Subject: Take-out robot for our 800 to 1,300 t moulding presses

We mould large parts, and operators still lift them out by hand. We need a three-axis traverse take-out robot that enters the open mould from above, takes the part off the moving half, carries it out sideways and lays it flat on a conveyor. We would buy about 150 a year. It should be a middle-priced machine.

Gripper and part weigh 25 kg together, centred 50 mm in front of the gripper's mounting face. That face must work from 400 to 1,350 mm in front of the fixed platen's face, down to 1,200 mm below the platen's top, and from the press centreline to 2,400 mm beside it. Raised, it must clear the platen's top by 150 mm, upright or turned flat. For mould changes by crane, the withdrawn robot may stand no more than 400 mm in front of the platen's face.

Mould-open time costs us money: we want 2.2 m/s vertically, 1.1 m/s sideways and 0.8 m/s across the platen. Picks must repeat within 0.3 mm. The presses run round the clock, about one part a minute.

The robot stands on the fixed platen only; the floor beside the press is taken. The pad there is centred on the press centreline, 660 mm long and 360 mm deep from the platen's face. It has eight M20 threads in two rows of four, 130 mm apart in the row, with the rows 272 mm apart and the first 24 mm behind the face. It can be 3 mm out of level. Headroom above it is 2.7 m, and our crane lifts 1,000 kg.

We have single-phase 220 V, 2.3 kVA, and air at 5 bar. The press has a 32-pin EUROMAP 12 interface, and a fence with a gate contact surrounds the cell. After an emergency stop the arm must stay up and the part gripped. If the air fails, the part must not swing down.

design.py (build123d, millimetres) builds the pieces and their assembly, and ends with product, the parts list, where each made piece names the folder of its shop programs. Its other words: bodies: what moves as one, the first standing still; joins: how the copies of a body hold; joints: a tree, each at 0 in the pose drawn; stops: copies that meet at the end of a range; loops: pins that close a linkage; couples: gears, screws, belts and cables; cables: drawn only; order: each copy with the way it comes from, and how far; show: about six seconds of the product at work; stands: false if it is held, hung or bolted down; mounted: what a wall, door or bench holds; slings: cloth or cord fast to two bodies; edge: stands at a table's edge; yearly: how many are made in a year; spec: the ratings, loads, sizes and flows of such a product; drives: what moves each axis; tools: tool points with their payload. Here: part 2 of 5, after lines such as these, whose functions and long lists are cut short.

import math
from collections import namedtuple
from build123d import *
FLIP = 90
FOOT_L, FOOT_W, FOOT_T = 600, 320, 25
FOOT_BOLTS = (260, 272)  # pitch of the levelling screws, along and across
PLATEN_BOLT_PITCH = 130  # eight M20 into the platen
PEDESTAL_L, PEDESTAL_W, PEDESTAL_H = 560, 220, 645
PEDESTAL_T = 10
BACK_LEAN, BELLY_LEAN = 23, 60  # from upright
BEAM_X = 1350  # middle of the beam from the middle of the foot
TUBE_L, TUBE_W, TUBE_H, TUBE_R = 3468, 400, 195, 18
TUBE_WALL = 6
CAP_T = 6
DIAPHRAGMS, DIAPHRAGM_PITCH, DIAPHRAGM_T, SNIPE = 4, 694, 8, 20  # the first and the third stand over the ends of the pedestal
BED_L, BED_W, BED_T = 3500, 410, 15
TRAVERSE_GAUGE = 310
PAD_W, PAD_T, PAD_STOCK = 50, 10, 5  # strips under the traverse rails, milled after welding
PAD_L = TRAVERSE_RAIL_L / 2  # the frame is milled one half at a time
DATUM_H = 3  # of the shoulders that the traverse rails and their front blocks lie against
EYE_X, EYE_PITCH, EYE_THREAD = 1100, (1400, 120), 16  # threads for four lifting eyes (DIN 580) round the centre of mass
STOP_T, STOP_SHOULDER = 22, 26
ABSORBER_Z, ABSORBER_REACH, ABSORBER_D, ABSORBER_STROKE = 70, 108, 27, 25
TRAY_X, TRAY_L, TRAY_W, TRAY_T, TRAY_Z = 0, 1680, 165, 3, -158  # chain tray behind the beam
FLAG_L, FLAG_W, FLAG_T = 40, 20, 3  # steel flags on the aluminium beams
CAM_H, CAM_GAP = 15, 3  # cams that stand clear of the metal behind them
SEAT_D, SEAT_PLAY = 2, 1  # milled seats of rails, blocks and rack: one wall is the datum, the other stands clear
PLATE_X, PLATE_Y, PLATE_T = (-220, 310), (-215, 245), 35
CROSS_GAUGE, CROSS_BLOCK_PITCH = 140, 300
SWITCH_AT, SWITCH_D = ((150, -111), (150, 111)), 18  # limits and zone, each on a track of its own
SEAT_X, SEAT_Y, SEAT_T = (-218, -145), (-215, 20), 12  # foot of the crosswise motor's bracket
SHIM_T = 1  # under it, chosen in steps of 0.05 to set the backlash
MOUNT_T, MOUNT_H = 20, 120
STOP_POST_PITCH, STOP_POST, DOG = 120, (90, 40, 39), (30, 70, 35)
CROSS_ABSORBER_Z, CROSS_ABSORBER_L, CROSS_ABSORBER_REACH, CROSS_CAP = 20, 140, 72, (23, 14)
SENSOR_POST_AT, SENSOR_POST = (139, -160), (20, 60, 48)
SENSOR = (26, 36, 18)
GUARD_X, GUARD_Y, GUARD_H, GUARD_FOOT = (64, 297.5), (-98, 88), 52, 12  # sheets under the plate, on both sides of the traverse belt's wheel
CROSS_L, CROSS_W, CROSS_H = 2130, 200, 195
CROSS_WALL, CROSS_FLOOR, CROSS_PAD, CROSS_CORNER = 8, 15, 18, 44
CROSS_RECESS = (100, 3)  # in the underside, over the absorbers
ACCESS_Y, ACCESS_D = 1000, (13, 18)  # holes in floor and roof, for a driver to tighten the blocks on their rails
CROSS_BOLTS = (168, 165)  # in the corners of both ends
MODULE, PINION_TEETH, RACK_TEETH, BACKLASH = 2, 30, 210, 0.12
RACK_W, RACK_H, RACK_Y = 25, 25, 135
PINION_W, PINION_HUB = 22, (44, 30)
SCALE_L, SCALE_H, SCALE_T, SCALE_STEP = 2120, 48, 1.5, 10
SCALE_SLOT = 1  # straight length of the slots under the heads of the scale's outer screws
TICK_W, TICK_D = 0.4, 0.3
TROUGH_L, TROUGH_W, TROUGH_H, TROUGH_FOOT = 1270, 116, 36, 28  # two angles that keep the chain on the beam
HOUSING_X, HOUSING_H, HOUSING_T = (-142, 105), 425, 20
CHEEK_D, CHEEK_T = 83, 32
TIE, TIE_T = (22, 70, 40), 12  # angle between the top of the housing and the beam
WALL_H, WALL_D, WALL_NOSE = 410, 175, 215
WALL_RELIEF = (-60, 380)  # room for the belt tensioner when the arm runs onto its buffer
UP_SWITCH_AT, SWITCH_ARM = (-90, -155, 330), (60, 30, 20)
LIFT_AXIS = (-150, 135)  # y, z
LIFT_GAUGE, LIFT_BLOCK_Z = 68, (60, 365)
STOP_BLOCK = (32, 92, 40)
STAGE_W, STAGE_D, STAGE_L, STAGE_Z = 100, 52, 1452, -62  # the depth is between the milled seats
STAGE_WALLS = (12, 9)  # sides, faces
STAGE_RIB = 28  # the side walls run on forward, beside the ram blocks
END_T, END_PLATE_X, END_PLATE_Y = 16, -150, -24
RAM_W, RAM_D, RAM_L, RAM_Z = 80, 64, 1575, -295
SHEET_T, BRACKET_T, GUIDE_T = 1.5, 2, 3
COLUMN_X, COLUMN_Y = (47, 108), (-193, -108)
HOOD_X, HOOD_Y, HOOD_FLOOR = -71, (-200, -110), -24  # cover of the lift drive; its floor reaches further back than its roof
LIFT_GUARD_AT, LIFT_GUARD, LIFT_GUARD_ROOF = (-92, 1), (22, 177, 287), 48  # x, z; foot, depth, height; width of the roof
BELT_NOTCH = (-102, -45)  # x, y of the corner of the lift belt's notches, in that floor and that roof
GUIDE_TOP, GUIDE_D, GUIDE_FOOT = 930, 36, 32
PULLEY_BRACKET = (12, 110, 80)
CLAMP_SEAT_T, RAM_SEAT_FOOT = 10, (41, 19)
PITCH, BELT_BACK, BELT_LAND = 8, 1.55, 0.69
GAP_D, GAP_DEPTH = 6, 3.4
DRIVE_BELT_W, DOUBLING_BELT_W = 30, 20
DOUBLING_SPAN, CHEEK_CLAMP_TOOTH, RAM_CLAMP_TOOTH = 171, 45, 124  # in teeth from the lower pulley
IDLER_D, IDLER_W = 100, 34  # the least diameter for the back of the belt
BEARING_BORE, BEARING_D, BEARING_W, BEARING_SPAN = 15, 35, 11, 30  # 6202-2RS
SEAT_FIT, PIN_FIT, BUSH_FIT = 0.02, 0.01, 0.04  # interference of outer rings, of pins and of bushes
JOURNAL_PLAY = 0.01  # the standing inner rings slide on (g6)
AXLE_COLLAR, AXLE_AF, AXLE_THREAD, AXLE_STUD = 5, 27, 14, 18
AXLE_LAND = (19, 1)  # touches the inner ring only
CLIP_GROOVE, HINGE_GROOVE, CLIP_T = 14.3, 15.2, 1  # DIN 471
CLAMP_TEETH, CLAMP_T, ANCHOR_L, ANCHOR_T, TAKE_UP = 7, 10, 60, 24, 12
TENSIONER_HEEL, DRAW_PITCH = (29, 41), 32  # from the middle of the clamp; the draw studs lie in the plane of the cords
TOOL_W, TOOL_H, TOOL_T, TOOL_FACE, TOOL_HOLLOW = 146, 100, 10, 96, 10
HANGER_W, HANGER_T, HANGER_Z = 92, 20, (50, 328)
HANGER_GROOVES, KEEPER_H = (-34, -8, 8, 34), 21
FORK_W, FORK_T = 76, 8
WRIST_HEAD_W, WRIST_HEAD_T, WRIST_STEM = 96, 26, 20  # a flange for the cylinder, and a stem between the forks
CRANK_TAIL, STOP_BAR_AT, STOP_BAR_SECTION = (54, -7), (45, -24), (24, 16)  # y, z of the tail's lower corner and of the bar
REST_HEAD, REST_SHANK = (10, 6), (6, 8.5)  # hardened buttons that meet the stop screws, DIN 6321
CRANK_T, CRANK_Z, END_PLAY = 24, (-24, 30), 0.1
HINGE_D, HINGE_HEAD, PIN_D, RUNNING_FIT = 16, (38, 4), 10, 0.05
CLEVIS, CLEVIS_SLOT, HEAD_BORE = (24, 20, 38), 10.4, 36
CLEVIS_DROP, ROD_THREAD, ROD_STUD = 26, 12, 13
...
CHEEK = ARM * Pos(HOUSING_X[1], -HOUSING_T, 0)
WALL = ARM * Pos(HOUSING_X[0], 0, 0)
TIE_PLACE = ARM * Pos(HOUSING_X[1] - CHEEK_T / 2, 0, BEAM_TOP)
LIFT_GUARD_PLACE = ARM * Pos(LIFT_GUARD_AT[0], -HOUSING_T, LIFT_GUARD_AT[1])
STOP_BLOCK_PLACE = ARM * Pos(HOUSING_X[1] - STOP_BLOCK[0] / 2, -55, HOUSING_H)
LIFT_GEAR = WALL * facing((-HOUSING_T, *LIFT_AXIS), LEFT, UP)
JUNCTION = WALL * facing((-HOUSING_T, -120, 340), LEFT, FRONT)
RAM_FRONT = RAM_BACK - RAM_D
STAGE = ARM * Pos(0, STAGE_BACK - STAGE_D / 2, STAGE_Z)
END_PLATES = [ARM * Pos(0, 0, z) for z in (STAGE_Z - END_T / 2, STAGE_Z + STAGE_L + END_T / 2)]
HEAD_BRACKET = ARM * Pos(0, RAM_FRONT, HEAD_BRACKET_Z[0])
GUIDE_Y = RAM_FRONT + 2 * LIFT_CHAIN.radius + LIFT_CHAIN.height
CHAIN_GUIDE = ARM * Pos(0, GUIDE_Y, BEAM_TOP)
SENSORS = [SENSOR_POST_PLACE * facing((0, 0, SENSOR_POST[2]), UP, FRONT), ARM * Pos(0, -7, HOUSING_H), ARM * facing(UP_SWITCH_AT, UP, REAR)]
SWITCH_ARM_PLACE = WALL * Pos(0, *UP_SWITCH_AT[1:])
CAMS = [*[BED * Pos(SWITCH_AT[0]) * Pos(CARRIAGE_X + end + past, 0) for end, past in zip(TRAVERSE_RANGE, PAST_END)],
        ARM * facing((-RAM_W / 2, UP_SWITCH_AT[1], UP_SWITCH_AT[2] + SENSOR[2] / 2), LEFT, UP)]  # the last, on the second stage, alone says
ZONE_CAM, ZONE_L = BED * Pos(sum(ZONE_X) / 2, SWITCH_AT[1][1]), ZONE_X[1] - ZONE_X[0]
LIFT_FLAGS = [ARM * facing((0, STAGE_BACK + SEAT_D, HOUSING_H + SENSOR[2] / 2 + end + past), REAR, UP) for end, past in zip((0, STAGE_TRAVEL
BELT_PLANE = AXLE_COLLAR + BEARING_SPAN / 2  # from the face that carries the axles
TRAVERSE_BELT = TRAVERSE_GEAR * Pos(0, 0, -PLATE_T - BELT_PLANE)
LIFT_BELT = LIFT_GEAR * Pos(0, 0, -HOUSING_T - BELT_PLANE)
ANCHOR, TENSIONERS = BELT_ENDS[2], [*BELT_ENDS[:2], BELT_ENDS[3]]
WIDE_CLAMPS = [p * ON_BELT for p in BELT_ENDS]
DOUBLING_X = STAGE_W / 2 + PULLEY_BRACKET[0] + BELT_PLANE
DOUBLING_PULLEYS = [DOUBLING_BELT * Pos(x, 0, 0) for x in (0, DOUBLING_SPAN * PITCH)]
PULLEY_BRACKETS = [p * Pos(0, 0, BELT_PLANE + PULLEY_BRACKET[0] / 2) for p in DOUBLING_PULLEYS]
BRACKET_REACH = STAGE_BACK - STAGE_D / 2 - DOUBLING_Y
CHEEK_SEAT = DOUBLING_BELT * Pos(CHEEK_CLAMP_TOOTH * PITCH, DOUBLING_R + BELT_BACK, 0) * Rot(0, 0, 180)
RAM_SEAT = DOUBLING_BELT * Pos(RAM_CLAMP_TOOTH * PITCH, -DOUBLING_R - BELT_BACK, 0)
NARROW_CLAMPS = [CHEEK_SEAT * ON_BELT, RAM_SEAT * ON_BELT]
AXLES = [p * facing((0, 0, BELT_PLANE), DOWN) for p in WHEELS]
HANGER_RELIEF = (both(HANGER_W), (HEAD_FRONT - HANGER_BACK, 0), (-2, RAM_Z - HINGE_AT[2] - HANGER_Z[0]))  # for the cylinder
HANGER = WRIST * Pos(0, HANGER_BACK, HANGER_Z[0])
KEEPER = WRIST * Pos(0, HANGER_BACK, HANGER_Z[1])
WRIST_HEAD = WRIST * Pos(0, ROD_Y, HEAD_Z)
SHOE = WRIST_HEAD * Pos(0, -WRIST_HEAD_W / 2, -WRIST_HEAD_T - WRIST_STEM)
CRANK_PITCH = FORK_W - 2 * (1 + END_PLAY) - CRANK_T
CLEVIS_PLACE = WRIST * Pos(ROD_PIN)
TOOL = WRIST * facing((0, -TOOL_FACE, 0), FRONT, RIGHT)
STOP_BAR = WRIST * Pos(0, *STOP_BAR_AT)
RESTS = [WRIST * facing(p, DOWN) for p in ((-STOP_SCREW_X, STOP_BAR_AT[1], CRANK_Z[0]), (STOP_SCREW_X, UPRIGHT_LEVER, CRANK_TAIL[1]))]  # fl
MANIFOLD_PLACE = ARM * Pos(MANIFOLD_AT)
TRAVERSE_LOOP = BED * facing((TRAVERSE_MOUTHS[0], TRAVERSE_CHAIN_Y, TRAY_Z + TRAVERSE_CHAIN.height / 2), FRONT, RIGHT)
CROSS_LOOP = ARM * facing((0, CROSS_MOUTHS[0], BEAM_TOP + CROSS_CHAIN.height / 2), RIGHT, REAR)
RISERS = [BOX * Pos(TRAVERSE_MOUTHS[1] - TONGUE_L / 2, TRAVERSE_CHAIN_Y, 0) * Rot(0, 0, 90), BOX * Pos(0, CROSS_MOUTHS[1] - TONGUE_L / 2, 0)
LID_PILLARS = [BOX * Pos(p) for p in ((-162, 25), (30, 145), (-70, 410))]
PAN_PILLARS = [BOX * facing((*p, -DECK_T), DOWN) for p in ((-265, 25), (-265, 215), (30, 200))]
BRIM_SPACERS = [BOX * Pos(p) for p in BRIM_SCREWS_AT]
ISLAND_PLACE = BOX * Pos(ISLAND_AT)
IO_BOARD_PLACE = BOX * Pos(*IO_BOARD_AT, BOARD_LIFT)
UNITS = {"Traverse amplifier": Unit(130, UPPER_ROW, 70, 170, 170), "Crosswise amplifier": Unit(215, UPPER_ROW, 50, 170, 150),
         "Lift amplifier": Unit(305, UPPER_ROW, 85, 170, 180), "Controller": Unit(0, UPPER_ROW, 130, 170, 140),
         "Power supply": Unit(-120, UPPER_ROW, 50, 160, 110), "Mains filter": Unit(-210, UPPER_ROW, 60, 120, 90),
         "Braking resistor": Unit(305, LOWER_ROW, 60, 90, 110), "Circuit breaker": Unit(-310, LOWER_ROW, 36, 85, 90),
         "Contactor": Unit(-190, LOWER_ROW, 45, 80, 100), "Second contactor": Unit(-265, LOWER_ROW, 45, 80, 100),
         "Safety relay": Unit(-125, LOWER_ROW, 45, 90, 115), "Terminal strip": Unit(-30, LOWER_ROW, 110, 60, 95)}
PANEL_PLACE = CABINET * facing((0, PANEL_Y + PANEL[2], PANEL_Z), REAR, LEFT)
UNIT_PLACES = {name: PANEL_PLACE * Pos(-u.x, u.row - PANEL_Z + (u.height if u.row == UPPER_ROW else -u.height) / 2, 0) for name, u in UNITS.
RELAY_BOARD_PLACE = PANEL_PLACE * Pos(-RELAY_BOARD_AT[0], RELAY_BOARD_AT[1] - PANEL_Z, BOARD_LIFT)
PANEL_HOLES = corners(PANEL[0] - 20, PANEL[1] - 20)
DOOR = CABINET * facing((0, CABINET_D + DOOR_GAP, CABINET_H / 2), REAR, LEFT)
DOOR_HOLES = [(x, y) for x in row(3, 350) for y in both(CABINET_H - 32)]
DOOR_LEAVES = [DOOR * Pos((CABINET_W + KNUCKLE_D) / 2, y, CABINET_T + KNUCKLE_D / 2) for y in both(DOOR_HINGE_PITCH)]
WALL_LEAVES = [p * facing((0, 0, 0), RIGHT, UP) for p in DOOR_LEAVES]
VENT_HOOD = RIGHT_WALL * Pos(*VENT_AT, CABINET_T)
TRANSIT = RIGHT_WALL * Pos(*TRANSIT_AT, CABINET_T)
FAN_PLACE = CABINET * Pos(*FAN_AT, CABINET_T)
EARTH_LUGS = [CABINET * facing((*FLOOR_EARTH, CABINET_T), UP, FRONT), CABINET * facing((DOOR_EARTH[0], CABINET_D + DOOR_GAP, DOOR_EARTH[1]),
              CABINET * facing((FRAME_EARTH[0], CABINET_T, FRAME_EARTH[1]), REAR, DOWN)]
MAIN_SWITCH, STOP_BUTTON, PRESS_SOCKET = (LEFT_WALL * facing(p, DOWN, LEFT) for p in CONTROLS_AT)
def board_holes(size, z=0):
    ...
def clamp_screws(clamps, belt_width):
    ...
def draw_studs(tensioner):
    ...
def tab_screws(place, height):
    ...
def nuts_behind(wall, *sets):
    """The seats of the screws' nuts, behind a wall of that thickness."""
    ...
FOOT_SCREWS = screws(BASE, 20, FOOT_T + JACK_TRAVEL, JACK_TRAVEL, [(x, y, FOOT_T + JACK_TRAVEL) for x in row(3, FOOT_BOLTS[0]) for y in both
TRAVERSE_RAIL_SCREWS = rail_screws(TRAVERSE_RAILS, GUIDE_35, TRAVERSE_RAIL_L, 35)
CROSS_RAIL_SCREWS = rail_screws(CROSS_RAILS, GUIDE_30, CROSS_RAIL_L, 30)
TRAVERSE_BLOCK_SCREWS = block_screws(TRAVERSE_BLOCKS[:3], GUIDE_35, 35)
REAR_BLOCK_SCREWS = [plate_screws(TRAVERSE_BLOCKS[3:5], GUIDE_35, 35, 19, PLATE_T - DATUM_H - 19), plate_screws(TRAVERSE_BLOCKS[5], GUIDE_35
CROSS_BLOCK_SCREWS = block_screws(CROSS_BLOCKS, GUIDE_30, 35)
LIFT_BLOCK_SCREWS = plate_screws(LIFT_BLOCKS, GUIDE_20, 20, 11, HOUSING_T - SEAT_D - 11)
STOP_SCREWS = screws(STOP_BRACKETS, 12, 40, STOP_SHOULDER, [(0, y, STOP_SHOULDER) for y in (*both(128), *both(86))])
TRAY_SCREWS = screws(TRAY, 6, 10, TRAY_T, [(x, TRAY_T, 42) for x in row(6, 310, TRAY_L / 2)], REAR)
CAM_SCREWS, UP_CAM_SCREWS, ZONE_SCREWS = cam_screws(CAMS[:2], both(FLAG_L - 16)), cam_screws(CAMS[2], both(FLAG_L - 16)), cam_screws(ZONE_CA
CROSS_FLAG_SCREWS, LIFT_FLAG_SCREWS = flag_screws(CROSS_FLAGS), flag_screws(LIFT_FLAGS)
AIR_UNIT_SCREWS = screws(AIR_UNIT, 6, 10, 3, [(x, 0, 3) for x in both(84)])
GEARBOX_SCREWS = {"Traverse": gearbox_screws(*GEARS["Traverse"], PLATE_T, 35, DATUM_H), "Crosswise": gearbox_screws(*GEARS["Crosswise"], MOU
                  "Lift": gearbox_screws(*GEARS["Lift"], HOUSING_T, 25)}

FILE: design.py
WHEEL_SCREWS = {"Traverse": screws(TRAVERSE_BELT, 6, 10, 0, [(0, TRAVERSE_DRIVE.shaft / 2 + 10, 25)], REAR, head="Set screw"),
                "Crosswise": screws(PINION, 6, 10, 0, [(0, CROSS_DRIVE.shaft / 2 + 10, PINION_W + PINION_HUB[1] - 10)], REAR, head="Set screw"),
                "Lift": screws(LIFT_BELT, 6, 10, 0, [(0, LIFT_DRIVE.shaft / 2 + 10, 25)], REAR, head="Set screw")}

SEAT_SCREWS = screws(SEAT, 8, 30, SEAT_T + SHIM_T, [(-58, y, SEAT_T) for y in (45, 80, SEAT_L - 15)])
SEAT_DOWELS = dowels(SEAT, 8, 20, SEAT_T, [(-36, y, 0) for y in (62, SEAT_L - 15)])
MOUNT_SCREWS = screws(MOUNT, 6, 20, 5, [(-MOUNT_T / 2, y, -5) for y in (40, 85, SEAT_L - 15)], DOWN, SEAT_T - 5)
RIB_FOOT_SCREWS = screws(RIB, 6, 20, 5, [(-38, MOUNT_T / 2, -5)], DOWN, SEAT_T - 5)
RIB_SCREWS = screws(RIB, 6, 25, 13, [(13, MOUNT_T / 2, z) for z in (35, 90)], RIGHT, MOUNT_T - 13)
STOP_POST_SCREWS = screws(STOP_POSTS, 10, 45, 28, [(33 * side, 8 * side, 28) for side in (-1, 1)], UP, STOP_POST[2] - 28)
STOP_POST_DOWELS = dowels(STOP_POSTS, 8, 20, STOP_POST[2], [(33 * side, -11 * side, 0) for side in (-1, 1)])
DOG_SCREWS = [screws(p, 8, 35, 23, [(0, y, 23) for y in both(44)], UP, DOG[2] - 23) for p in DOGS]
DOG_DOWELS = [dowels(p, 8, 20, DOG[2], [(0, 0, 0)]) for p in DOGS]
SENSOR_POST_SCREWS = screws(SENSOR_POST_PLACE, 6, 20, 8, [(0, y, 8) for y in both(SENSOR_POST[1] - 16)])
SENSOR_SCREWS = [screws(p, 4, 25, SENSOR[2], [(x, 0, SENSOR[2]) for x in both(16)]) for p in SENSORS]
SWITCH_ARM_SCREWS = screws(SWITCH_ARM_PLACE, 6, 25, 13, [(-13, y, -SWITCH_ARM[2] / 2) for y in both(16)], LEFT, HOUSING_T - 13)
POST_SCREWS = screws(POST, 8, 25, POST_PLATE_T, corners(64, POST_FOOT[1] - 24, POST_PLATE_T))
DECK_SCREWS = screws(POST, 8, 20, DECK_T, corners(44, 44, DECK_Z))
TRAVERSE_GUARD_SCREWS = screws(TRAVERSE_GUARDS, 4, 10, SHEET_T, [(6.5, y, -SHEET_T) for y in row(3, 70, sum(GUARD_Y) / 2)], DOWN, head="Button screw")

RACK_SCREWS = screws(RACK, 6, 35, RACK_W, [(-RACK_W / 2, y, 13) for y in row(11, 124, RACK_L / 2)], LEFT, head="Button screw")
SCALE_SCREWS = screws(SCALE, 3, 8, SCALE_T, [(x, 12, SCALE_T) for x in row(5, 500)], head="Button screw")
NOSE_SCREWS = screws(CROSS, 10, 30, 9, [(x, -9, z) for x, z, _ in corners(*CROSS_BOLTS)], FRONT, HOUSING_T - 9)
NOSE_DOWELS = dowels(CROSS, 8, 20, HOUSING_T, [(x, 0, (CROSS_PAD + SEAT_D - CROSS_H) / 2) for x in both(116)], FRONT)
TROUGH_SCREWS = screws(TROUGHS, 5, 12, BRACKET_T, [(TROUGH_FOOT - 7, y, BRACKET_T) for y in row(4, 400)], head="Button screw")
TAIL_SCREWS = screws(TAIL, 6, 12, BRACKET_T, corners(*CROSS_BOLTS, BRACKET_T), head="Button screw")
CHEEK_SCREWS = screws(CHEEK, 8, 30, 11, [(-CHEEK_T / 2, 11, z) for z in row(3, 65, 88)], REAR, HOUSING_T - 11)
CHEEK_DOWELS = dowels(CHEEK, 8, 20, HOUSING_T, [(-CHEEK_T / 2, 0, z) for z in row(2, 65, 88)], REAR)
TIE_SCREW = screws(TIE_PLACE, 8, 50, TIE_T + HOUSING_T, [(0, TIE_T, 27)], REAR)  # on through the nose plate into the cheek
TIE_FOOT_SCREWS = screws(TIE_PLACE, 6, 25, TIE_T, [(0, y, TIE_T) for y in (38, 54)])
WALL_SCREWS = screws(WALL, 8, 30, 11, [(-11, -HOUSING_T / 2, z) for z in row(5, 82, WALL_RELIEF[1] / 2)], LEFT, HOUSING_T - 11)
WALL_DOWELS = dowels(WALL, 8, 20, HOUSING_T, [(0, -HOUSING_T / 2, z) for z in row(2, 246, WALL_RELIEF[1] / 2)], LEFT)
STOP_BLOCK_SCREWS = screws(STOP_BLOCK_PLACE, 8, 45, 31, [(0, y, 31) for y in (-34, -12)], UP, STOP_BLOCK[2] - 31)
JUNCTION_SCREWS = screws(JUNCTION, 4, 25, 17, corners(74, 94, 17), UP, 23)
HOOD_SCREWS = [screws(WALL, 4, 10, SHEET_T, [(-HOUSING_T / 2, y, z) for y in spots], way, head="Button screw")
               for z, way, spots in ((-SHEET_T, DOWN, (-160, -122, -84)), (WALL_H + SHEET_T, UP, (-160, -122)))]
LIFT_GUARD_SCREWS = screws(LIFT_GUARD_PLACE, 4, 10, SHEET_T, [(12, -SHEET_T, z) for z in (40, 150, 250)], FRONT, head="Button screw")
GUIDE_SCREWS = screws(CHAIN_GUIDE, 6, 12, GUIDE_T, [(x, y, GUIDE_T) for pitch, y in ((44, 18), (RAM_W + 36, -19)) for x in both(pitch)])
END_SCREWS = [screws(STAGE, 6, 30, END_T, corners(STAGE_W - 14, STAGE_D - 14, z), way) for z, way in ((-END_T, DOWN), (STAGE_L + END_T, UP))]
BRACKET_SCREWS = [screws(p, 8, 25, PULLEY_BRACKET[0], [(x, BRACKET_REACH, BELT_PLANE) for x in both(36)], DOWN) for p in DOUBLING_PULLEYS]
JACK_GAP = STAGE_L - DOUBLING_SPAN * PITCH - PULLEY_BRACKET[2]
JACK_SCREWS = [screws(p, 6, length, END_T + gap, [Vector(out) * (PULLEY_BRACKET[2] / 2 + END_T + gap)], out)
               for p, out, gap, length in zip(PULLEY_BRACKETS, (LEFT, RIGHT), (0, JACK_GAP), (30, 35))]
COLUMN_SCREWS = [screws(END_PLATES, 4, 10, SHEET_T, [(COLUMN_X[0] + 12, COLUMN_Y[0], 0)], FRONT, head="Button screw"),
                 screws(END_PLATES, 4, 10, SHEET_T, [(COLUMN_X[1], y, 0) for y in (-175, -130)], RIGHT, head="Button screw")]
ANCHOR_SCREWS = screws(ANCHOR, 8, 35, END_T, [(ANCHOR_L / 2 + END_T, -ANCHOR_T / 2 - 2, z) for z in both(20)], RIGHT)
DRAW_STUDS = [draw_studs(p) for p in TENSIONERS]
DRAW_NUTS = [p * Pos(0, 0, reach - s.grip) for s, reach in zip(DRAW_STUDS, (STOP_T, TAKE_UP + STOP_T, TAKE_UP + END_T)) for p in s.places]
JAM_NUTS = [p * facing((0, 0, TAKE_UP - s.grip), DOWN) for s in DRAW_STUDS[1:] for p in s.places]
WIDE_CLAMP_SCREWS = [clamp_screws(p, DRIVE_BELT_W) for p in WIDE_CLAMPS]
NARROW_CLAMP_SCREWS = [clamp_screws(p, DOUBLING_BELT_W) for p in NARROW_CLAMPS]
CHEEK_SEAT_SCREWS = screws(CHEEK_SEAT, 6, 16, 3.5, [(x, 3.5 - CLAMP_SEAT_T, -12) for x in both(86)], REAR, CLAMP_SEAT_T - 3.5)
RAM_SEAT_REACH = DOUBLING_X - RAM_W / 2
RAM_SEAT_SCREWS = screws(RAM_SEAT, 6, 25, RAM_SEAT_FOOT[1] - 6, [(x, 24, RAM_SEAT_REACH - RAM_SEAT_FOOT[1] + 6) for x in row(3, 19)], DOWN, 6)
HEAD_BRACKET_SCREWS = screws(HEAD_BRACKET, 6, 12, BRACKET_T, [(x, -BRACKET_T, 58) for x in row(3, 21)], FRONT)

HANGER_SCREWS = screws(HANGER, 6, 25, 13, [(x, -13, z) for x in both(42) for z in row(4, 21, 232)], FRONT, HANGER_T - 13)
KEEPER_SCREWS = screws(KEEPER, 6, 30, HANGER_T, [(x, -HANGER_T, KEEPER_H / 2) for x in both(46)], FRONT)
STEM_Z = -WRIST_HEAD_T - WRIST_STEM / 2
HEAD_SCREWS = screws(WRIST_HEAD, 6, 20, 7, [(x, -WRIST_HEAD_W / 2 - 7, z) for x in both(42) for z in (-10, STEM_Z)], FRONT, HANGER_T + HANGER_RELIEF[1][0] - 7)
CYLINDER_SCREWS = screws(WRIST_HEAD, 8, 120, CYLINDER_L, corners(CYLINDER_TG, CYLINDER_TG, CYLINDER_L))
FORK_SCREWS = [screws(WRIST_HEAD, 6, 20, FORK_T, [(x, y, STEM_Z) for y in both(44)], way) for x, way in zip(both(HANGER_W), (LEFT, RIGHT))]
STOP_BAR_SCREWS = [screws(STOP_BAR, 6, 16, FORK_T, [(x, -6, 0)], way) for x, way in zip(both(HANGER_W), (LEFT, RIGHT))]
STOP_BAR_DOWELS = [dowels(STOP_BAR, 6, 12, FORK_T, [(x, 6, 0)], way) for x, way in zip(both(FORK_W), (LEFT, RIGHT))]
FLIPPED_STOP, UPRIGHT_STOP = (screws(rest, 8, 40, 40 + REST_HEAD[1] - far_side, [(0, 0, 40 + REST_HEAD[1])], head="Set screw") for rest, far_side in (
    (WRIST * Rot(FLIP, 0, 0) * WRIST.inverse() * RESTS[0], STOP_BAR_AT[0] + STOP_BAR_SECTION[0] / 2 + CRANK_Z[0]),
    (RESTS[1], CRANK_TAIL[1] - STOP_BAR_AT[1] + STOP_BAR_SECTION[1] / 2)))
STOP_NUTS = [s.places[0] * Pos(0, 0, -s.grip) for s in (UPRIGHT_STOP, FLIPPED_STOP)]
ROD_SCREW = screws(CLEVIS_PLACE, ROD_THREAD, 30, 0, [(0, 0, CLEVIS_DROP - ROD_STUD)], DOWN, head="Set screw")
CLEVIS_SCREW = screws(CLEVIS_PLACE, 3, 5, 0, [((CLEVIS[0] + CLEVIS_SLOT) / 4, CLEVIS[1] / 2, 0)], REAR, head="Set screw")
HINGE_SCREW = screws(WRIST, 4, 10, HINGE_HEAD[1], [(HANGER_W / 2 + HINGE_HEAD[1], 0, 13.5)], RIGHT, head="Button screw")  # keeps the pin from turning
TOOL_SCREWS = screws(TOOL, 6, 16, 3.5, corners(CRANK_PITCH, 30, 3.5 - TOOL_T), UP, TOOL_T - 3.5)
MANIFOLD_SCREWS = screws(MANIFOLD_PLACE, 5, 30, MANIFOLD[0], [(MANIFOLD[0] / 2, -6, z) for z in (-CIRCUIT_PITCH / 2, 1.5 * CIRCUIT_PITCH)], RIGHT)
SHOE_SCREWS = screws(SHOE, 5, 30, SHOE_H - 5, [(x, SHOE_SCREW_INSET, 5 - SHOE_H) for x in both(SHOE_SCREW_PITCH)], DOWN, 5)

TRAY_CHAIN_SCREWS = screws(TRAVERSE_LOOP, 6, 16, TONGUE_T, [(-TONGUE_L / 2, TONGUE_T - TRAVERSE_CHAIN.height / 2, z) for z in both(76)], REAR)
BEAM_CHAIN_SCREWS = screws(CROSS_LOOP, 5, 16, TONGUE_T, [(-TONGUE_L / 2, TONGUE_T - CROSS_CHAIN.height / 2, z) for z in both(76)], REAR)
RISER_SCREWS = [screws(p, 5, 40, RISER[2] + TONGUE_T, [(x, 0, RISER[2] + TONGUE_T) for x in both(76)]) for p in RISERS]

LIFT_CHAIN_SCREWS = [screws(ARM, 6, length, TONGUE_T, [(x, y, z - TONGUE_L / 2) for x in both(48)], way, head="Button screw")
                     for y, z, way, length in zip((GUIDE_Y - TONGUE_T, RAM_FRONT + TONGUE_T), LIFT_MOUTHS, (FRONT, REAR), (16, 12))]
GUIDE_NUTS, HEAD_NUTS, TRAY_NUTS = (nuts_behind(t, s) for t, s in zip((GUIDE_T, BRACKET_T, TRAY_T), (*LIFT_CHAIN_SCREWS, TRAY_CHAIN_SCREWS)))
LID_SCREWS, PAN_SCREWS = (screws(pillars, 5, 12, SHELL_T, [(0, 0, PILLAR_L + SHELL_T)], head="Button screw") for pillars in (LID_PILLARS, PAN_PILLARS))
BRIM_SCREWS = screws(BRIM_SPACERS, 5, 12, SHELL_T, [(0, 0, SEAM_Z + SHELL_T)], head="Button screw")
ISLAND_SCREWS = screws(ISLAND_PLACE, 5, 16, 8, corners(ISLAND[0] - 40, ISLAND[1] + 14, 8))
IO_BOARD_SCREWS = screws(IO_BOARD_PLACE, 3, 6, BOARD_T, board_holes(IO_BOARD, BOARD_T), head="Button screw")
RELAY_BOARD_SCREWS = screws(RELAY_BOARD_PLACE, 3, 6, BOARD_T, board_holes(RELAY_BOARD, BOARD_T), head="Button screw")

BOND_SCREW = screws(EARTH_LUGS[2], 6, 12, WASHER_T + LUG_T + CABINET_T, [(0, 0, WASHER_T + LUG_T)])
CABINET_SCREWS = screws(CABINET, 6, 10, CABINET_T, [(x, CABINET_T, z) for x in row(4, 240) for z in (470, 555)], REAR)
PANEL_SCREWS = screws(PANEL_PLACE, 5, 10, PANEL[2], PANEL_HOLES)
UNIT_SCREWS = {name: tab_screws(UNIT_PLACES[name], u.height) for name, u in UNITS.items()}
DOOR_SCREWS = screws(DOOR, 6, 16, CABINET_T + DOOR_GAP, [(*p, CABINET_T) for p in DOOR_HOLES], head="Button screw")
LEAF_SCREWS = [screws(leaves, 4, 10, DOOR_HINGE[2], [(8 - DOOR_HINGE[0], y, DOOR_HINGE[2] - KNUCKLE_D / 2) for y in both(30)], head="Button screw") for leaves in (WALL_LEAVES, DOOR_LEAVES)]
LEAF_NUTS = [nuts_behind(CABINET_T, s) for s in LEAF_SCREWS]
VENT_SCREWS = screws(VENT_HOOD, 4, 8, SHEET_T, corners(VENT[0] - 16, 90, SHEET_T), head="Button screw")
TRANSIT_SCREWS = screws(TRANSIT, 4, 16, 12, corners(130, 34, 12))
WALL_NUTS = nuts_behind(CABINET_T, VENT_SCREWS, TRANSIT_SCREWS)
FAN_SCREWS = screws(FAN_PLACE, 4, 16, 6 + CABINET_T, corners(FAN_HOLES, FAN_HOLES, -6 - CABINET_T), DOWN, 8)
CONTROL_SCREWS = [screws(p, 4, 10, CABINET_T, corners(*size, -CABINET_T), DOWN, head="Button screw") for p, size in ((MAIN_SWITCH, (60, 90)), (STOP_BUTTON, (50, 50)), (PRESS_SOCKET, (65, 110)))]


# ---------------------------------------------------------------- frame
def make_foot():
    with BuildPart() as foot:
        with BuildSketch():
            RectangleRounded(FOOT_L, FOOT_W, 6)
        extrude(amount=FOOT_T)
        tap(BASE, FOOT_SCREWS, through=FOOT_T)
        with GridLocations(PLATEN_BOLT_PITCH, FOOT_BOLTS[1], 4, 2):
            Hole(METRIC[20].clear / 2)
        rod(22, 0, FOOT_T, CUT)  # vents the pedestal for welding
    return foot.part


def make_pedestal_side():
    back, belly = (PEDESTAL_H * math.tan(math.radians(a)) for a in (BACK_LEAN, BELLY_LEAN))
    with BuildPart() as side:
        with BuildSketch(Plane.XZ):
            Polygon((-PEDESTAL_L / 2, 0), (PEDESTAL_L / 2, 0), (PEDESTAL_L / 2 + belly, PEDESTAL_H), (back - PEDESTAL_L / 2, PEDESTAL_H), align=None)
        extrude(amount=PEDESTAL_T / 2, both=True)
    return side.part


def pedestal_web(lean, inward):
    """A flat between the pedestal's sides, mitred to lie on the foot and under the beam; its outer face is x = 0."""
    length, t = PEDESTAL_H / math.cos(math.radians(lean)), inward * PEDESTAL_T
    mitre = t * math.tan(math.radians(lean))
    with BuildPart() as web:
        with BuildSketch(Plane.XZ):
            Polygon((0, 0), (t, mitre), (t, length + mitre), (0, length), align=None)
        extrude(amount=PEDESTAL_W / 2 - PEDESTAL_T, both=True)
    return web.part


def make_pedestal_back():
    return pedestal_web(BACK_LEAN, 1)


def make_pedestal_belly():
    return pedestal_web(BELLY_LEAN, -1)


def make_traverse_tube():
    """A trough from the press brake. The diaphragms are welded in from above, and then the rail bed closes it to a tube."""
    r = TUBE_R - TUBE_WALL / 2
    middle = Track(((TUBE_WALL - TUBE_W) / 2, TUBE_H / 2), -90, TUBE_H - TUBE_R, (90, r), TUBE_W - 2 * TUBE_R, (90, r), TUBE_H - TUBE_R)
    with BuildPart() as tube:
        with BuildSketch(Plane.YZ):
            add(middle.band(TUBE_WALL))
        extrude(amount=TUBE_L / 2, both=True)
        tap(TUBE, TRAY_SCREWS, CABINET_SCREWS, BOND_SCREW, AIR_UNIT_SCREWS, through=TUBE_WALL)
    return tube.part


def make_diaphragm():
    """Leads the pedestal's load from the tube's floor into its webs; the snipes clear the bends."""
    with BuildPart() as diaphragm:
        with BuildSketch() as profile:
            with Locations((0, TUBE_WALL / 2)):
                Rectangle(TUBE_W - 2 * TUBE_WALL, TUBE_H - TUBE_WALL)
            chamfer(profile.vertices(), SNIPE)
        extrude(amount=DIAPHRAGM_T / 2, both=True)
    return diaphragm.part


def make_end_cap():
    with BuildPart() as cap:
        with BuildSketch() as profile:
            Rectangle(TUBE_W, TUBE_H)
            fillet(profile.vertices().group_by(Axis.Y)[0], TUBE_R)
        extrude(amount=CAP_T / 2, both=True)
    return cap.part


def make_rail_bed():
    with BuildPart() as bed:
        block(both(BED_L), both(BED_W), (-BED_T, 0))
        with Locations(*[BED.inverse() * p for p in TRAVERSE_RAIL_SCREWS.places]):
            Hole(TRAVERSE_RAIL_SCREWS.d / 2)  # the pads' threads run on through the bed
        tap(BED, STOP_SCREWS, CAM_SCREWS, ZONE_SCREWS, through=BED_T)
        with Locations((EYE_X - BEAM_X, 0)):
            with GridLocations(*EYE_PITCH, 2, 2):
                Hole(EYE_THREAD / 2)
    return bed.part


def make_rail_pad():
    """The rail stands on z = 0 and is pushed against the shoulder."""
    with BuildPart() as pad:
        block(both(PAD_L), both(PAD_W), (-PAD_T, 0))
        block(both(PAD_L), (GUIDE_35.width / 2, PAD_W / 2), (0, DATUM_H))
        tap(PADS[0], TRAVERSE_RAIL_SCREWS, through=PAD_T)
    return pad.part


def make_stop_bracket():
    """Carries a shock absorber, and holds one end of the traverse belt."""
    top = ABSORBER_Z + 25
    outline = [(-84, 0), (108, 0), (108, 64), (78, 64), (78, STOP_SHOULDER), (26, STOP_SHOULDER), (26, top), (-26, top), (-26, STOP_SHOULDER), (-84, STOP_SHOULDER)]
    with BuildPart() as bracket:
        with BuildSketch(Plane.YZ) as profile:
            Polygon(*outline, align=None)
            fillet(profile.vertices().filter_by_position(Axis.Y, 1, 100), 7)
        extrude(amount=STOP_T / 2, both=True)
        with Locations(facing((0, 0, ABSORBER_Z), RIGHT)):
            rod(ABSORBER_D + 0.5, *both(STOP_T), CUT)
        clear(STOP_BRACKETS[1], STOP_SCREWS, DRAW_STUDS[1])
    return bracket.part


def make_chain_tray():
    with BuildPart() as tray:
        with BuildSketch(Plane.YZ):
            add(folded((TRAY_T / 2, 56), -90, TRAY_T, (56 + TRAY_T / 2, TRAY_W - TRAY_T, 28), (1, 1)))
        extrude(amount=TRAY_L, dir=RIGHT)
        clear(TRAY, TRAY_SCREWS)
        clinch_holes(TRAY, TRAY_NUTS, 6, TRAY_T)
    return tray.part


def make_flag():
    with BuildPart() as flag:
        with BuildSketch():
            RectangleRounded(FLAG_L, FLAG_W, 2)
        extrude(amount=FLAG_T)
        clear(LIFT_FLAGS[0], LIFT_FLAG_SCREWS)
    return flag.part


def make_switch_cam():
    with BuildPart() as cam:
        Box(FLAG_L, FLAG_W, CAM_H, align=STANDING)
        clear(CAMS[0], CAM_SCREWS)
    return cam.part


def make_zone_cam():
    with BuildPart() as cam:
        Box(ZONE_L, FLAG_W, CAM_H, align=STANDING)
        clear(ZONE_CAM, ZONE_SCREWS)
    return cam.part


# ---------------------------------------------------------------- carriage
# The front traverse blocks and the right crosswise blocks lie against a datum; the others find their places on the rails
BLOCK_SEATS = [(PLATE_X, y, (-PLATE_T, DATUM_H - PLATE_T)) for y in (seats(TRAVERSE_GAUGE, GUIDE_35.wing)[0], row(2, GUIDE_35.wing + 2 * SEAT_PLAY, TRAVERSE_GAUGE / 2))]
CROSS_BLOCK_SEAT = ((-(CROSS_GAUGE + GUIDE_30.wing) / 2 - SEAT_PLAY, (CROSS_GAUGE + GUIDE_30.wing) / 2), PLATE_Y, (-SEAT_D, 0))


def make_carriage_plate():
    with BuildPart() as plate:
        block(PLATE_X, PLATE_Y, (-PLATE_T, 0))
        fillet(plate.edges().filter_by(Axis.Z), 5)
        cut_at(CARRIAGE, [TRAVERSE_GEAR], pilot_bore(TRAVERSE_DRIVE.pilot, PLATE_T))
        for seat in (*BLOCK_SEATS, CROSS_BLOCK_SEAT):
            block(*seat, CUT)
        clear(CARRIAGE, GEARBOX_SCREWS["Traverse"], *REAR_BLOCK_SCREWS)
        tap(CARRIAGE, TRAVERSE_BLOCK_SCREWS, CROSS_BLOCK_SCREWS, SEAT_SCREWS, STOP_POST_SCREWS, SENSOR_POST_SCREWS, POST_SCREWS, TRAVERSE_GUARD_SCREWS)
        ream(CARRIAGE, SEAT_DOWELS, STOP_POST_DOWELS)
        cut_at(CARRIAGE, AXLES[:2], tapped_hole(AXLE_THREAD, AXLE_STUD + 4))
        with Locations(*SWITCH_AT):
            rod(SWITCH_D, -PLATE_T, 0, CUT)  # M18 x 1
    return plate.part


def make_motor_seat():
    with BuildPart() as seat:
        block((-SEAT_W, 0), (0, SEAT_L), (0, SEAT_T))
        clear(SEAT, SEAT_SCREWS, MOUNT_SCREWS, RIB_FOOT_SCREWS)
        ream(SEAT, SEAT_DOWELS)
    return seat.part


def make_mesh_shim():
    with BuildPart() as shim:
        block((-SEAT_W, 0), (0, SEAT_L), (-SHIM_T, 0))
        fillet(shim.edges().filter_by(Axis.Z), 2)
        with Locations(*[SEAT.inverse() * p for p in SEAT_SCREWS.places + SEAT_DOWELS.places]):
            Hole(METRIC[SEAT_SCREWS.d].clear / 2)
    return shim.part


def make_motor_mount():
    with BuildPart() as mount:
        block((-MOUNT_T, 0), (0, SEAT_L), (0, MOUNT_H))
        chamfer(mount.edges().filter_by(Axis.X).group_by(Axis.Z)[-1].sort_by(Axis.Y)[-1], 16)
        cut_at(MOUNT, [CROSS_GEAR], pilot_bore(CROSS_DRIVE.pilot, MOUNT_T))
        clear(MOUNT, GEARBOX_SCREWS["Crosswise"], RIB_SCREWS)
        tap(MOUNT, MOUNT_SCREWS)
    return mount.part


def make_motor_rib():
    with BuildPart() as rib:
        block((MOUNT_T - SEAT_W, 0), (0, MOUNT_T), (0, MOUNT_H))
        chamfer(rib.edges().filter_by(Axis.Y).group_by(Axis.Z)[-1].sort_by(Axis.X)[0], 25)
        tap(RIB, RIB_SCREWS, RIB_FOOT_SCREWS)
    return rib.part


def make_stop_post():
    """Stands between the crosswise rails, and holds a shock absorber for one of the dogs under the beam."""
    with BuildPart() as post:
        Box(*STOP_POST, align=STANDING)
        with Locations(facing((0, 0, CROSS_ABSORBER_Z), REAR)):
            rod(ABSORBER_D + 0.5, *both(STOP_POST[1]), CUT)
        clear(STOP_POSTS[0], STOP_POST_SCREWS)
        ream(STOP_POSTS[0], STOP_POST_DOWELS)
    return post.part


def make_stop_dog():
    with BuildPart() as dog:
        Box(*DOG, align=STANDING)
        fillet(dog.edges().filter_by(Axis.Z), 2)
        clear(DOGS[0], DOG_SCREWS[0])
        ream(DOGS[0], DOG_DOWELS[0])
    return dog.part


def make_sensor_post():
    with BuildPart() as post:
        Box(SENSOR_POST[0], SENSOR_POST[1], SENSOR_POST_SCREWS.grip, align=STANDING)
        Box(SENSOR_POST[0], SENSOR[0] + 2, SENSOR_POST[2], align=STANDING)
        clear(SENSOR_POST_PLACE, SENSOR_POST_SCREWS)
        tap(SENSOR_POST_PLACE, SENSOR_SCREWS[0])
    return post.part


def make_traverse_guard():
    """Hangs under the carriage plate, across the way to the traverse belt's wheels, and ends just short of the belt."""
    with BuildPart() as guard:
        with BuildSketch(Plane.XZ.offset(-GUARD_Y[1])):
            add(folded((GUARD_FOOT, -SHEET_T / 2), 180, SHEET_T, (GUARD_FOOT, GUARD_H - SHEET_T / 2), (1,)))
        extrude(amount=GUARD_Y[1] - GUARD_Y[0], dir=FRONT)
        clear(TRAVERSE_GUARDS[0], TRAVERSE_GUARD_SCREWS)
    return guard.part


# ---------------------------------------------------------------- belt drives
def make_belt_anchor():
    """The belt's back lies on y = 0; its pull draws the anchor's end against the end plate."""
    with BuildPart() as anchor:
        block(both(ANCHOR_L), (-ANCHOR_T, 0), both(DRIVE_BELT_W + 20))
        tap(ANCHOR, WIDE_CLAMP_SCREWS[2], ANCHOR_SCREWS)
    return anchor.part


def make_belt_tensioner():
    """The belt's back lies on y = 0. The heel takes two draw studs in line with the cords, so that the pull doesn't bend them."""
    with BuildPart() as tensioner:
        block((-CLAMP_TEETH * PITCH / 2, TENSIONER_HEEL[0]), (-CLAMP_SEAT_T, 0), both(DRIVE_BELT_W + 20))
        block(TENSIONER_HEEL, (-CLAMP_SEAT_T, CLAMP_T), both(DRIVE_BELT_W + 20))
        tap(TENSIONERS[1], WIDE_CLAMP_SCREWS[1], through=CLAMP_SEAT_T)
        tap(TENSIONERS[1], DRAW_STUDS[1], through=TENSIONER_HEEL[1] - TENSIONER_HEEL[0])
    return tensioner.part


def clamp_plate(belt_width):
    """A plate whose grooves take seven teeth of an HTD 8M belt; its toothed face is z = 0."""
    with BuildPart() as plate:
        block(both(CLAMP_TEETH * PITCH), both(belt_width + 20), (-CLAMP_T, 0))
        with BuildSketch(Plane.XZ):
            with GridLocations(PITCH, 0, CLAMP_TEETH, 1):
                SlotOverall(2 * GAP_DEPTH, GAP_D, rotation=90)
        extrude(amount=belt_width, both=True, mode=CUT)
        with Locations(*corners(4 * PITCH, belt_width + 10)):
            Hole(METRIC[5].clear / 2)
    return plate.part


def make_wide_clamp():
    return clamp_plate(DRIVE_BELT_W)


def make_narrow_clamp():
    return clamp_plate(DOUBLING_BELT_W)


def wheel_bore(width):
    """Two bearing seats with a shoulder between them, as (diameter, z) from one face to the other."""
    seat, shoulder = BEARING_D - SEAT_FIT, BEARING_SPAN / 2 - BEARING_W
    half = [(seat + 2 * LEAD_IN, width / 2), (seat, width / 2 - LEAD_IN), (seat, shoulder), (BEARING_D - 4, shoulder)]
    return half + [(d, -z) for d, z in half[::-1]]


def make_idler():
    with BuildPart() as idler:
        add(turned([(IDLER_D, IDLER_W / 2), *wheel_bore(IDLER_W), (IDLER_D, -IDLER_W / 2)]))
        chamfer(idler.edges().filter_by(GeomType.CIRCLE).group_by(SortBy.RADIUS)[-1], 1)
    return idler.part


def stud_profile(d, length):
    """A threaded stud below z = 0 with its chamfer and relief, as (diameter, z) from the tip up."""
    pitch = METRIC[d].pitch
    core = round(d - 1.4 * pitch, 1)
    return [(core, -length), (d, (d - core) / 2 - length), (d, -math.ceil(1.6 * pitch)), (core, -math.ceil(1.6 * pitch)), (core, 0)]


def journal_profile(d, start, groove_at, groove_d):
    """A journal with a circlip groove and a lead-in, as (diameter, z) from its shoulder to its end."""
    slot, end = groove_at + CLIP_T + 0.1, groove_at + 4
    return [(d, start), (d, groove_at), (groove_d, groove_at), (groove_d, slot), (d, slot), (d, end - LEAD_IN), (d - 2 * LEAD_IN, end)]


AXLE_JOURNAL = journal_profile(BEARING_BORE - JOURNAL_PLAY, AXLE_COLLAR, AXLE_COLLAR + BEARING_SPAN, CLIP_GROOVE)


def make_wheel_axle():
    with BuildPart() as axle:
        hexagon(AXLE_AF, 0, AXLE_COLLAR - AXLE_LAND[1])
        rod(AXLE_LAND[0], 0, AXLE_COLLAR)
        add(turned([(0, -AXLE_STUD), *stud_profile(AXLE_THREAD, AXLE_STUD), (0, 0)]))
        add(turned([(0, AXLE_COLLAR), *AXLE_JOURNAL, (0, AXLE_JOURNAL[-1][1])]))
    return axle.part


# ---------------------------------------------------------------- crosswise beam
RACK_TOP = (CROSS.inverse() * RACK).position.Z + RACK_H - MODULE
RACK_SEAT = ((-CROSS_W / 2, SEAT_D - CROSS_W / 2), (0, CROSS_L), (RACK_TOP - RACK_H - SEAT_PLAY, RACK_TOP))
CROSS_RAIL_SEATS = [(x, (0, CROSS_L), (-CROSS_H / 2, SEAT_D - CROSS_H / 2)) for x in seats(CROSS_GAUGE, GUIDE_30.width)]


def cross_beam_section():
    """As extruded. The thick corners take the screws of the rails and of the arm housing, the thicker left wall those of the rack."""
    x, z = CROSS_W / 2 - CROSS_WALL, CROSS_H / 2 - CROSS_WALL
    pad, lump = CROSS_PAD - CROSS_H / 2, CROSS_CORNER - CROSS_WALL
    half = [(CROSS_GAUGE / 2 - 26, CROSS_FLOOR - CROSS_H / 2), (CROSS_GAUGE / 2 - 18, pad), (CROSS_GAUGE / 2 + 7, pad), (x, lump - z - 8), (x, z - lump), (x - lump, z)]
    with BuildSketch(Plane.XZ) as section:
        RectangleRounded(CROSS_W, CROSS_H, 4)
        with Locations((0, -CROSS_H / 2)):
            RectangleRounded(CROSS_RECESS[0], 2 * CROSS_RECESS[1], 2, mode=CUT)
        with BuildSketch(mode=CUT) as room:
            Polygon(*half, *[(-min(u, x - SEAT_D), v) for u, v in half[::-1]], align=None)
            fillet(room.vertices(), 4)
    return section.sketch


def make_cross_beam():
    with BuildPart() as beam:
        extrude(cross_beam_section(), amount=CROSS_L, dir=REAR)
        for seat in (*CROSS_RAIL_SEATS, RACK_SEAT):
            block(*seat, CUT)
        with Locations(*[(x, ACCESS_Y) for x in both(CROSS_GAUGE - GUIDE_30.across)]):
            for d, z in zip(ACCESS_D, both(CROSS_H)):
                rod(d, 0, z, CUT)
        tap(CROSS, CROSS_RAIL_SCREWS, through=CROSS_PAD)
        tap(CROSS, RACK_SCREWS, BEAM_CHAIN_SCREWS, through=CROSS_WALL)
        tap(CROSS, *DOG_SCREWS, GUIDE_SCREWS, through=CROSS_FLOOR)
        tap(CROSS, NOSE_SCREWS, TAIL_SCREWS, SCALE_SCREWS, CROSS_FLAG_SCREWS, TIE_FOOT_SCREWS, TROUGH_SCREWS)
        ream(CROSS, NOSE_DOWELS)
        ream(CROSS, *DOG_DOWELS, spare=CROSS_FLOOR)
    return beam.part


def make_chain_trough():
    t = BRACKET_T
    with BuildPart() as angle:
        with BuildSketch(Plane.XZ):
            add(folded((t / 2, TROUGH_H), -90, t, (TROUGH_H - t / 2, TROUGH_FOOT - t / 2), (1,)))
        extrude(amount=TROUGH_L / 2, both=True)
        clear(TROUGHS[0], TROUGH_SCREWS)
    return angle.part


def make_tail_plate():
    """Closes the rear end of the crosswise beam"""
    with BuildPart() as plate:
        with BuildSketch():
            RectangleRounded(CROSS_W, CROSS_H, 4)
        extrude(amount=BRACKET_T)
        clear(TAIL, TAIL_SCREWS)
    return plate.part


def make_rack():
    """Module 2, 20 degrees; the pitch line is the y axis, and the teeth point down."""
    flank, half = math.tan(math.radians(20)), RACK_PITCH / 4
    gap = [(-half - MODULE * flank, -MODULE), (1.25 * MODULE * flank - half, 1.25 * MODULE), (half - 1.25 * MODULE * flank, 1.25 * MODULE), (half + MODULE * flank, -MODULE)]
    teeth = [(y + along, z) for y in row(RACK_TEETH, RACK_PITCH, RACK_L / 2) for along, z in gap]
    with BuildPart() as rack:
        with BuildSketch(Plane.YZ):
            Polygon((0, -MODULE), *teeth, (RACK_L, -MODULE), (RACK_L, RACK_H - MODULE), (0, RACK_H - MODULE), align=None)
        extrude(amount=RACK_W / 2, both=True)
        clear(RACK, RACK_SCREWS)
    return rack.part

def involute_outline(module, teeth, backlash):
    """A spur gear of 20 degrees with a tooth on +x."""
    pitch_r = module * teeth / 2
    base, root, tip = pitch_r * math.cos(math.radians(20)), pitch_r - 1.25 * module, pitch_r + module
    roll = lambda r: math.sqrt((r / base) ** 2 - 1) - math.acos(base / r)
    half = lambda r: (math.pi * module / 2 - backlash) / (2 * pitch_r) + roll(pitch_r) - roll(max(r, base))
    spot = lambda r, a: Vector(r * math.cos(a), r * math.sin(a))
    radii, step, edges = [base + (tip - base) * (k / 5) ** 1.5 for k in range(6)], 2 * math.pi / teeth, []
    for a in (k * step for k in range(teeth)):
        edges += [Edge.make_line(spot(root, a - half(root)), spot(base, a - half(base))),
                  Edge.make_spline([spot(r, a - half(r)) for r in radii]),
                  Edge.make_three_point_arc(spot(tip, a - half(tip)), spot(tip, a), spot(tip, a + half(tip))),
                  Edge.make_spline([spot(r, a + half(r)) for r in radii[::-1]]),
                  Edge.make_line(spot(base, a + half(base)), spot(root, a + half(root))),
                  Edge.make_three_point_arc(spot(root, a + half(root)), spot(root, a + step / 2), spot(root, a + step - half(root)))]
    return Face(Wire(edges))


def key_floor(d):
    """From the axis to the floor of the shaft's keyway (DIN 6885)."""
    return d.shaft / 2 - {6: 3.5, 10: 5}[d.key[0]]


def keyway_top(d):
    return key_floor(d) + d.key[1] + 0.3


def hub_bore(d, z0, z1):
    """Bore and DIN 6885 keyway for a gearbox's output shaft."""
    rod(d.shaft, z0, z1, CUT)
    block((0, keyway_top(d)), both(d.key[0]), (z0, z1), CUT)


def make_pinion():
    with BuildPart() as pinion:
        extrude(involute_outline(MODULE, PINION_TEETH, BACKLASH), amount=PINION_W, dir=UP)
        rod(PINION_HUB[0], PINION_W, PINION_W + PINION_HUB[1])
        hub_bore(CROSS_DRIVE, 0, PINION_W + PINION_HUB[1])
        with Locations((0, 0, PINION_W + PINION_HUB[1])):
            add(pilot_bore(CROSS_DRIVE.shaft, 1), mode=CUT)
        with Locations(PINION.inverse() * WHEEL_SCREWS["Crosswise"].places[0]):
            rod(6, -14, 4, CUT)
    return pinion.part


SCALE_TICKS = [(x, 8 if k % 5 else 20) for k, x in enumerate(row(2100 // SCALE_STEP + 1, SCALE_STEP))]  # place, length


def make_scale():
    with BuildPart() as strip:
        Box(SCALE_L, SCALE_H, SCALE_T, align=STANDING)
        clear(SCALE, SCALE_SCREWS)
        holes = [(SCALE.inverse() * p).position for p in SCALE_SCREWS.places]
        with BuildSketch(), Locations(*[(p.X, p.Y) for p in holes if round(p.X)]):  # the middle hole stays round, and locates the strip
            SlotCenterToCenter(SCALE_SLOT, METRIC[SCALE_SCREWS.d].clear)
        extrude(amount=SCALE_T, mode=CUT)
        add([Solid.make_box(TICK_W, length, TICK_D, Plane((x - TICK_W / 2, 2 - SCALE_H / 2, SCALE_T - TICK_D))) for x, length in SCALE_TICKS], mode=CUT)
    return strip.part


# ---------------------------------------------------------------- arm housing
LIFT_BLOCK_SEAT = ((-(LIFT_GAUGE + GUIDE_20.wing) / 2 - SEAT_PLAY, (LIFT_GAUGE + GUIDE_20.wing) / 2), (-HOUSING_T, SEAT_D - HOUSING_T), (0, HOUSING_H))


def make_nose_plate():
    with BuildPart() as plate:
        block(HOUSING_X, (-HOUSING_T, 0), (0, HOUSING_H))
        block(*LIFT_BLOCK_SEAT, CUT)
        clear(ARM, NOSE_SCREWS, CHEEK_SCREWS, TIE_SCREW, LIFT_BLOCK_SCREWS)
        tap(ARM, WALL_SCREWS, SENSOR_SCREWS[1], LIFT_GUARD_SCREWS)
        ream(ARM, WALL_DOWELS)
        hole_and_slot(ARM, NOSE_DOWELS, CHEEK_DOWELS)
    return plate.part


def make_nose_tie():
    width, length, height = TIE
    with BuildPart() as tie:
        with BuildSketch(Plane.YZ) as profile:
            Polygon((0, 0), (length, 0), (length, TIE_T), (TIE_T, TIE_T), (TIE_T, height), (0, height), align=None)
            fillet(profile.vertices().sort_by_distance((TIE_T, TIE_T))[0], 7)
        extrude(amount=width / 2, both=True)
        clear(TIE_PLACE, TIE_SCREW, TIE_FOOT_SCREWS)
    return tie.part


def make_housing_cheek():
    with BuildPart() as cheek:
        block((-CHEEK_T, 0), (-CHEEK_D, 0), (0, HOUSING_H))
        tap(CHEEK, CHEEK_SCREWS, TIE_SCREW, CHEEK_SEAT_SCREWS, STOP_BLOCK_SCREWS)
        ream(CHEEK, CHEEK_DOWELS)
    return cheek.part


def make_lift_wall():
    """The housing's left wall, which carries the lift gearbox and its two idlers."""
    low, high = LIFT_AXIS[1] - 85, LIFT_AXIS[1] + 85
    with BuildPart() as wall:
        with BuildSketch(Plane.YZ) as profile:
            Polygon((0, 0), (0, WALL_RELIEF[1]), WALL_RELIEF, (WALL_RELIEF[0], WALL_H),
                    (-WALL_D, WALL_H), (-WALL_D, high + 25), (-WALL_NOSE, high), (-WALL_NOSE, low), (-WALL_D, low - 25), (-WALL_D, 0), align=None)
            fillet(profile.vertices().filter_by_position(Axis.Y, 1, WALL_H - 1), 12)
        extrude(amount=HOUSING_T, dir=LEFT)
        cut_at(WALL, [LIFT_GEAR], pilot_bore(LIFT_DRIVE.pilot, HOUSING_T))
        clear(WALL, GEARBOX_SCREWS["Lift"], WALL_SCREWS, SWITCH_ARM_SCREWS)
        hole_and_slot(WALL, WALL_DOWELS)
        with Locations(facing((0, UP_SWITCH_AT[1], UP_SWITCH_AT[2] + SENSOR[2] / 2), LEFT)):
            rod(9, 0, HOUSING_T, CUT)  # the switch's lead passes into the junction box
        tap(WALL, JUNCTION_SCREWS, *HOOD_SCREWS)
        with Locations(*[WALL.inverse() * p for p in AXLES[2:4]]):
            rod(AXLE_THREAD, -HOUSING_T, 0, CUT)
    return wall.part


def make_switch_arm():
    """Holds the arm-up switch out from the lift wall to the second stage."""
    length, width, height = SWITCH_ARM
    with BuildPart() as arm:
        block((0, length), both(width), (-height, 0))
        tap(SWITCH_ARM_PLACE, SWITCH_ARM_SCREWS, SENSOR_SCREWS[2])
    return arm.part


def make_stop_block():
    with BuildPart() as stop:
        Box(*STOP_BLOCK, align=STANDING)
        fillet(stop.edges().filter_by(Axis.Z), 2)
        clear(STOP_BLOCK_PLACE, STOP_BLOCK_SCREWS)
    return stop.part


def make_drive_cover():
    roof, floor = (y - HOOD_Y[0] - SHEET_T / 2 for y in (HOOD_Y[1], HOOD_FLOOR))
    with BuildPart() as cover:
        with BuildSketch(Plane.YZ.offset(-HOUSING_T)):
            add(folded((HOOD_Y[1], WALL_H + SHEET_T / 2), 180, SHEET_T, (roof, WALL_H + SHEET_T, floor), (1, 1)))
        extrude(amount=HOOD_X - HOUSING_X[0] + HOUSING_T, dir=RIGHT)
        block((-HOUSING_T, 1), (HOOD_Y[0], -WALL_D), (-SHEET_T, WALL_H + SHEET_T), CUT)  # clears the wall's nose
        block((-HOUSING_T - 1, BELT_NOTCH[0] - HOUSING_X[0]), (BELT_NOTCH[1], 0), (-SHEET_T, 0), CUT)  # the belt passes
        clear(WALL, *HOOD_SCREWS)
    return cover.part


def make_lift_guard():
    """Stands between the lift belt's wheels and the telescope; its roof has a notch for the belt."""
    foot, depth, height = LIFT_GUARD
    t, heel = SHEET_T, 4 * SHEET_T
    with BuildPart() as guard:
        with BuildSketch():
            add(folded((foot, -t / 2), 180, t, (foot, depth - t / 2), (1,)))
        extrude(amount=height - heel, dir=UP)
        with BuildSketch(Plane.XZ.offset(heel)):
            add(folded((0, height - heel), 90, t, (heel - t / 2, LIFT_GUARD_ROOF), (1,)))
        extrude(amount=depth - heel, dir=FRONT)
        block((-LIFT_GUARD_ROOF - 1, BELT_NOTCH[0] - LIFT_GUARD_AT[0]), (BELT_NOTCH[1] + HOUSING_T, 0), (height - heel, height + 1), CUT)
        clear(LIFT_GUARD_PLACE, LIFT_GUARD_SCREWS)
    return guard.part


def make_chain_guide():
    """A trough for the rising run of the lift chain, with a window for its lines; its web and both flanges have a foot on the beam."""
    height, t, heel = GUIDE_TOP - BEAM_TOP, GUIDE_T, 4 * GUIDE_T
    with BuildPart() as guide:
        with BuildSketch(Plane.XY.offset(heel)):
            add(folded((-RAM_W / 2 - t / 2, t - GUIDE_D), 90, t, (GUIDE_D - t / 2, RAM_W + t, GUIDE_D - t / 2), (-1, -1)))
        extrude(amount=height - heel, dir=UP)
        with BuildSketch(Plane.YZ):  # the flanges slope at the top
            Polygon((t - GUIDE_D, height - 90), (-14, height), (t - GUIDE_D, height), align=None)
        extrude(amount=RAM_W, both=True, mode=CUT)
        with BuildSketch(Plane.YZ):
            add(folded((t / 2, heel), -90, t, (heel - t / 2, GUIDE_FOOT), (1,)))
        extrude(amount=RAM_W / 2 - 2 * t, both=True)
        with BuildSketch(Plane.XZ.offset(2 * t)):
            for side in (-1, 1):
                add(folded((side * (RAM_W + t) / 2, heel), -90, t, (heel - t / 2, GUIDE_FOOT), (side,)))
        extrude(amount=GUIDE_D - 3 * t, dir=FRONT)
        with BuildSketch(Plane.XZ):
            with Locations((0, 33)):
                RectangleRounded(56, 30, 5)
        extrude(amount=t, both=True, mode=CUT)
        clear(CHAIN_GUIDE, GUIDE_SCREWS)
        clinch_holes(CHAIN_GUIDE, GUIDE_NUTS, 6, t)
    return guide.part


# ---------------------------------------------------------------- telescope
LIFT_RAIL_SEATS = [(x, (STAGE_D / 2, STAGE_D / 2 + SEAT_D), (0, STAGE_L)) for x in seats(LIFT_GAUGE, GUIDE_20.width)]
RAM_BLOCK_SEAT = (seats(0, GUIDE_25.wing)[0], (-STAGE_D / 2 - SEAT_D, -STAGE_D / 2), (0, STAGE_L))
RAM_RAIL_SEAT = (seats(0, GUIDE_25.width)[0], (RAM_D / 2 - SEAT_D, RAM_D / 2), (0, RAM_L))


def first_stage_section():
    side, face = STAGE_WALLS
    with BuildSketch() as section:
        Rectangle(STAGE_W, STAGE_D + 2 * SEAT_D)
        with Locations(*[(x, -(STAGE_D + STAGE_RIB) / 2) for x in both(STAGE_W - side)]):
            Rectangle(side, STAGE_RIB)
        Rectangle(STAGE_W - 2 * side, STAGE_D - 2 * face, mode=CUT)
        fillet(section.vertices(), 1.5)
    return section.sketch
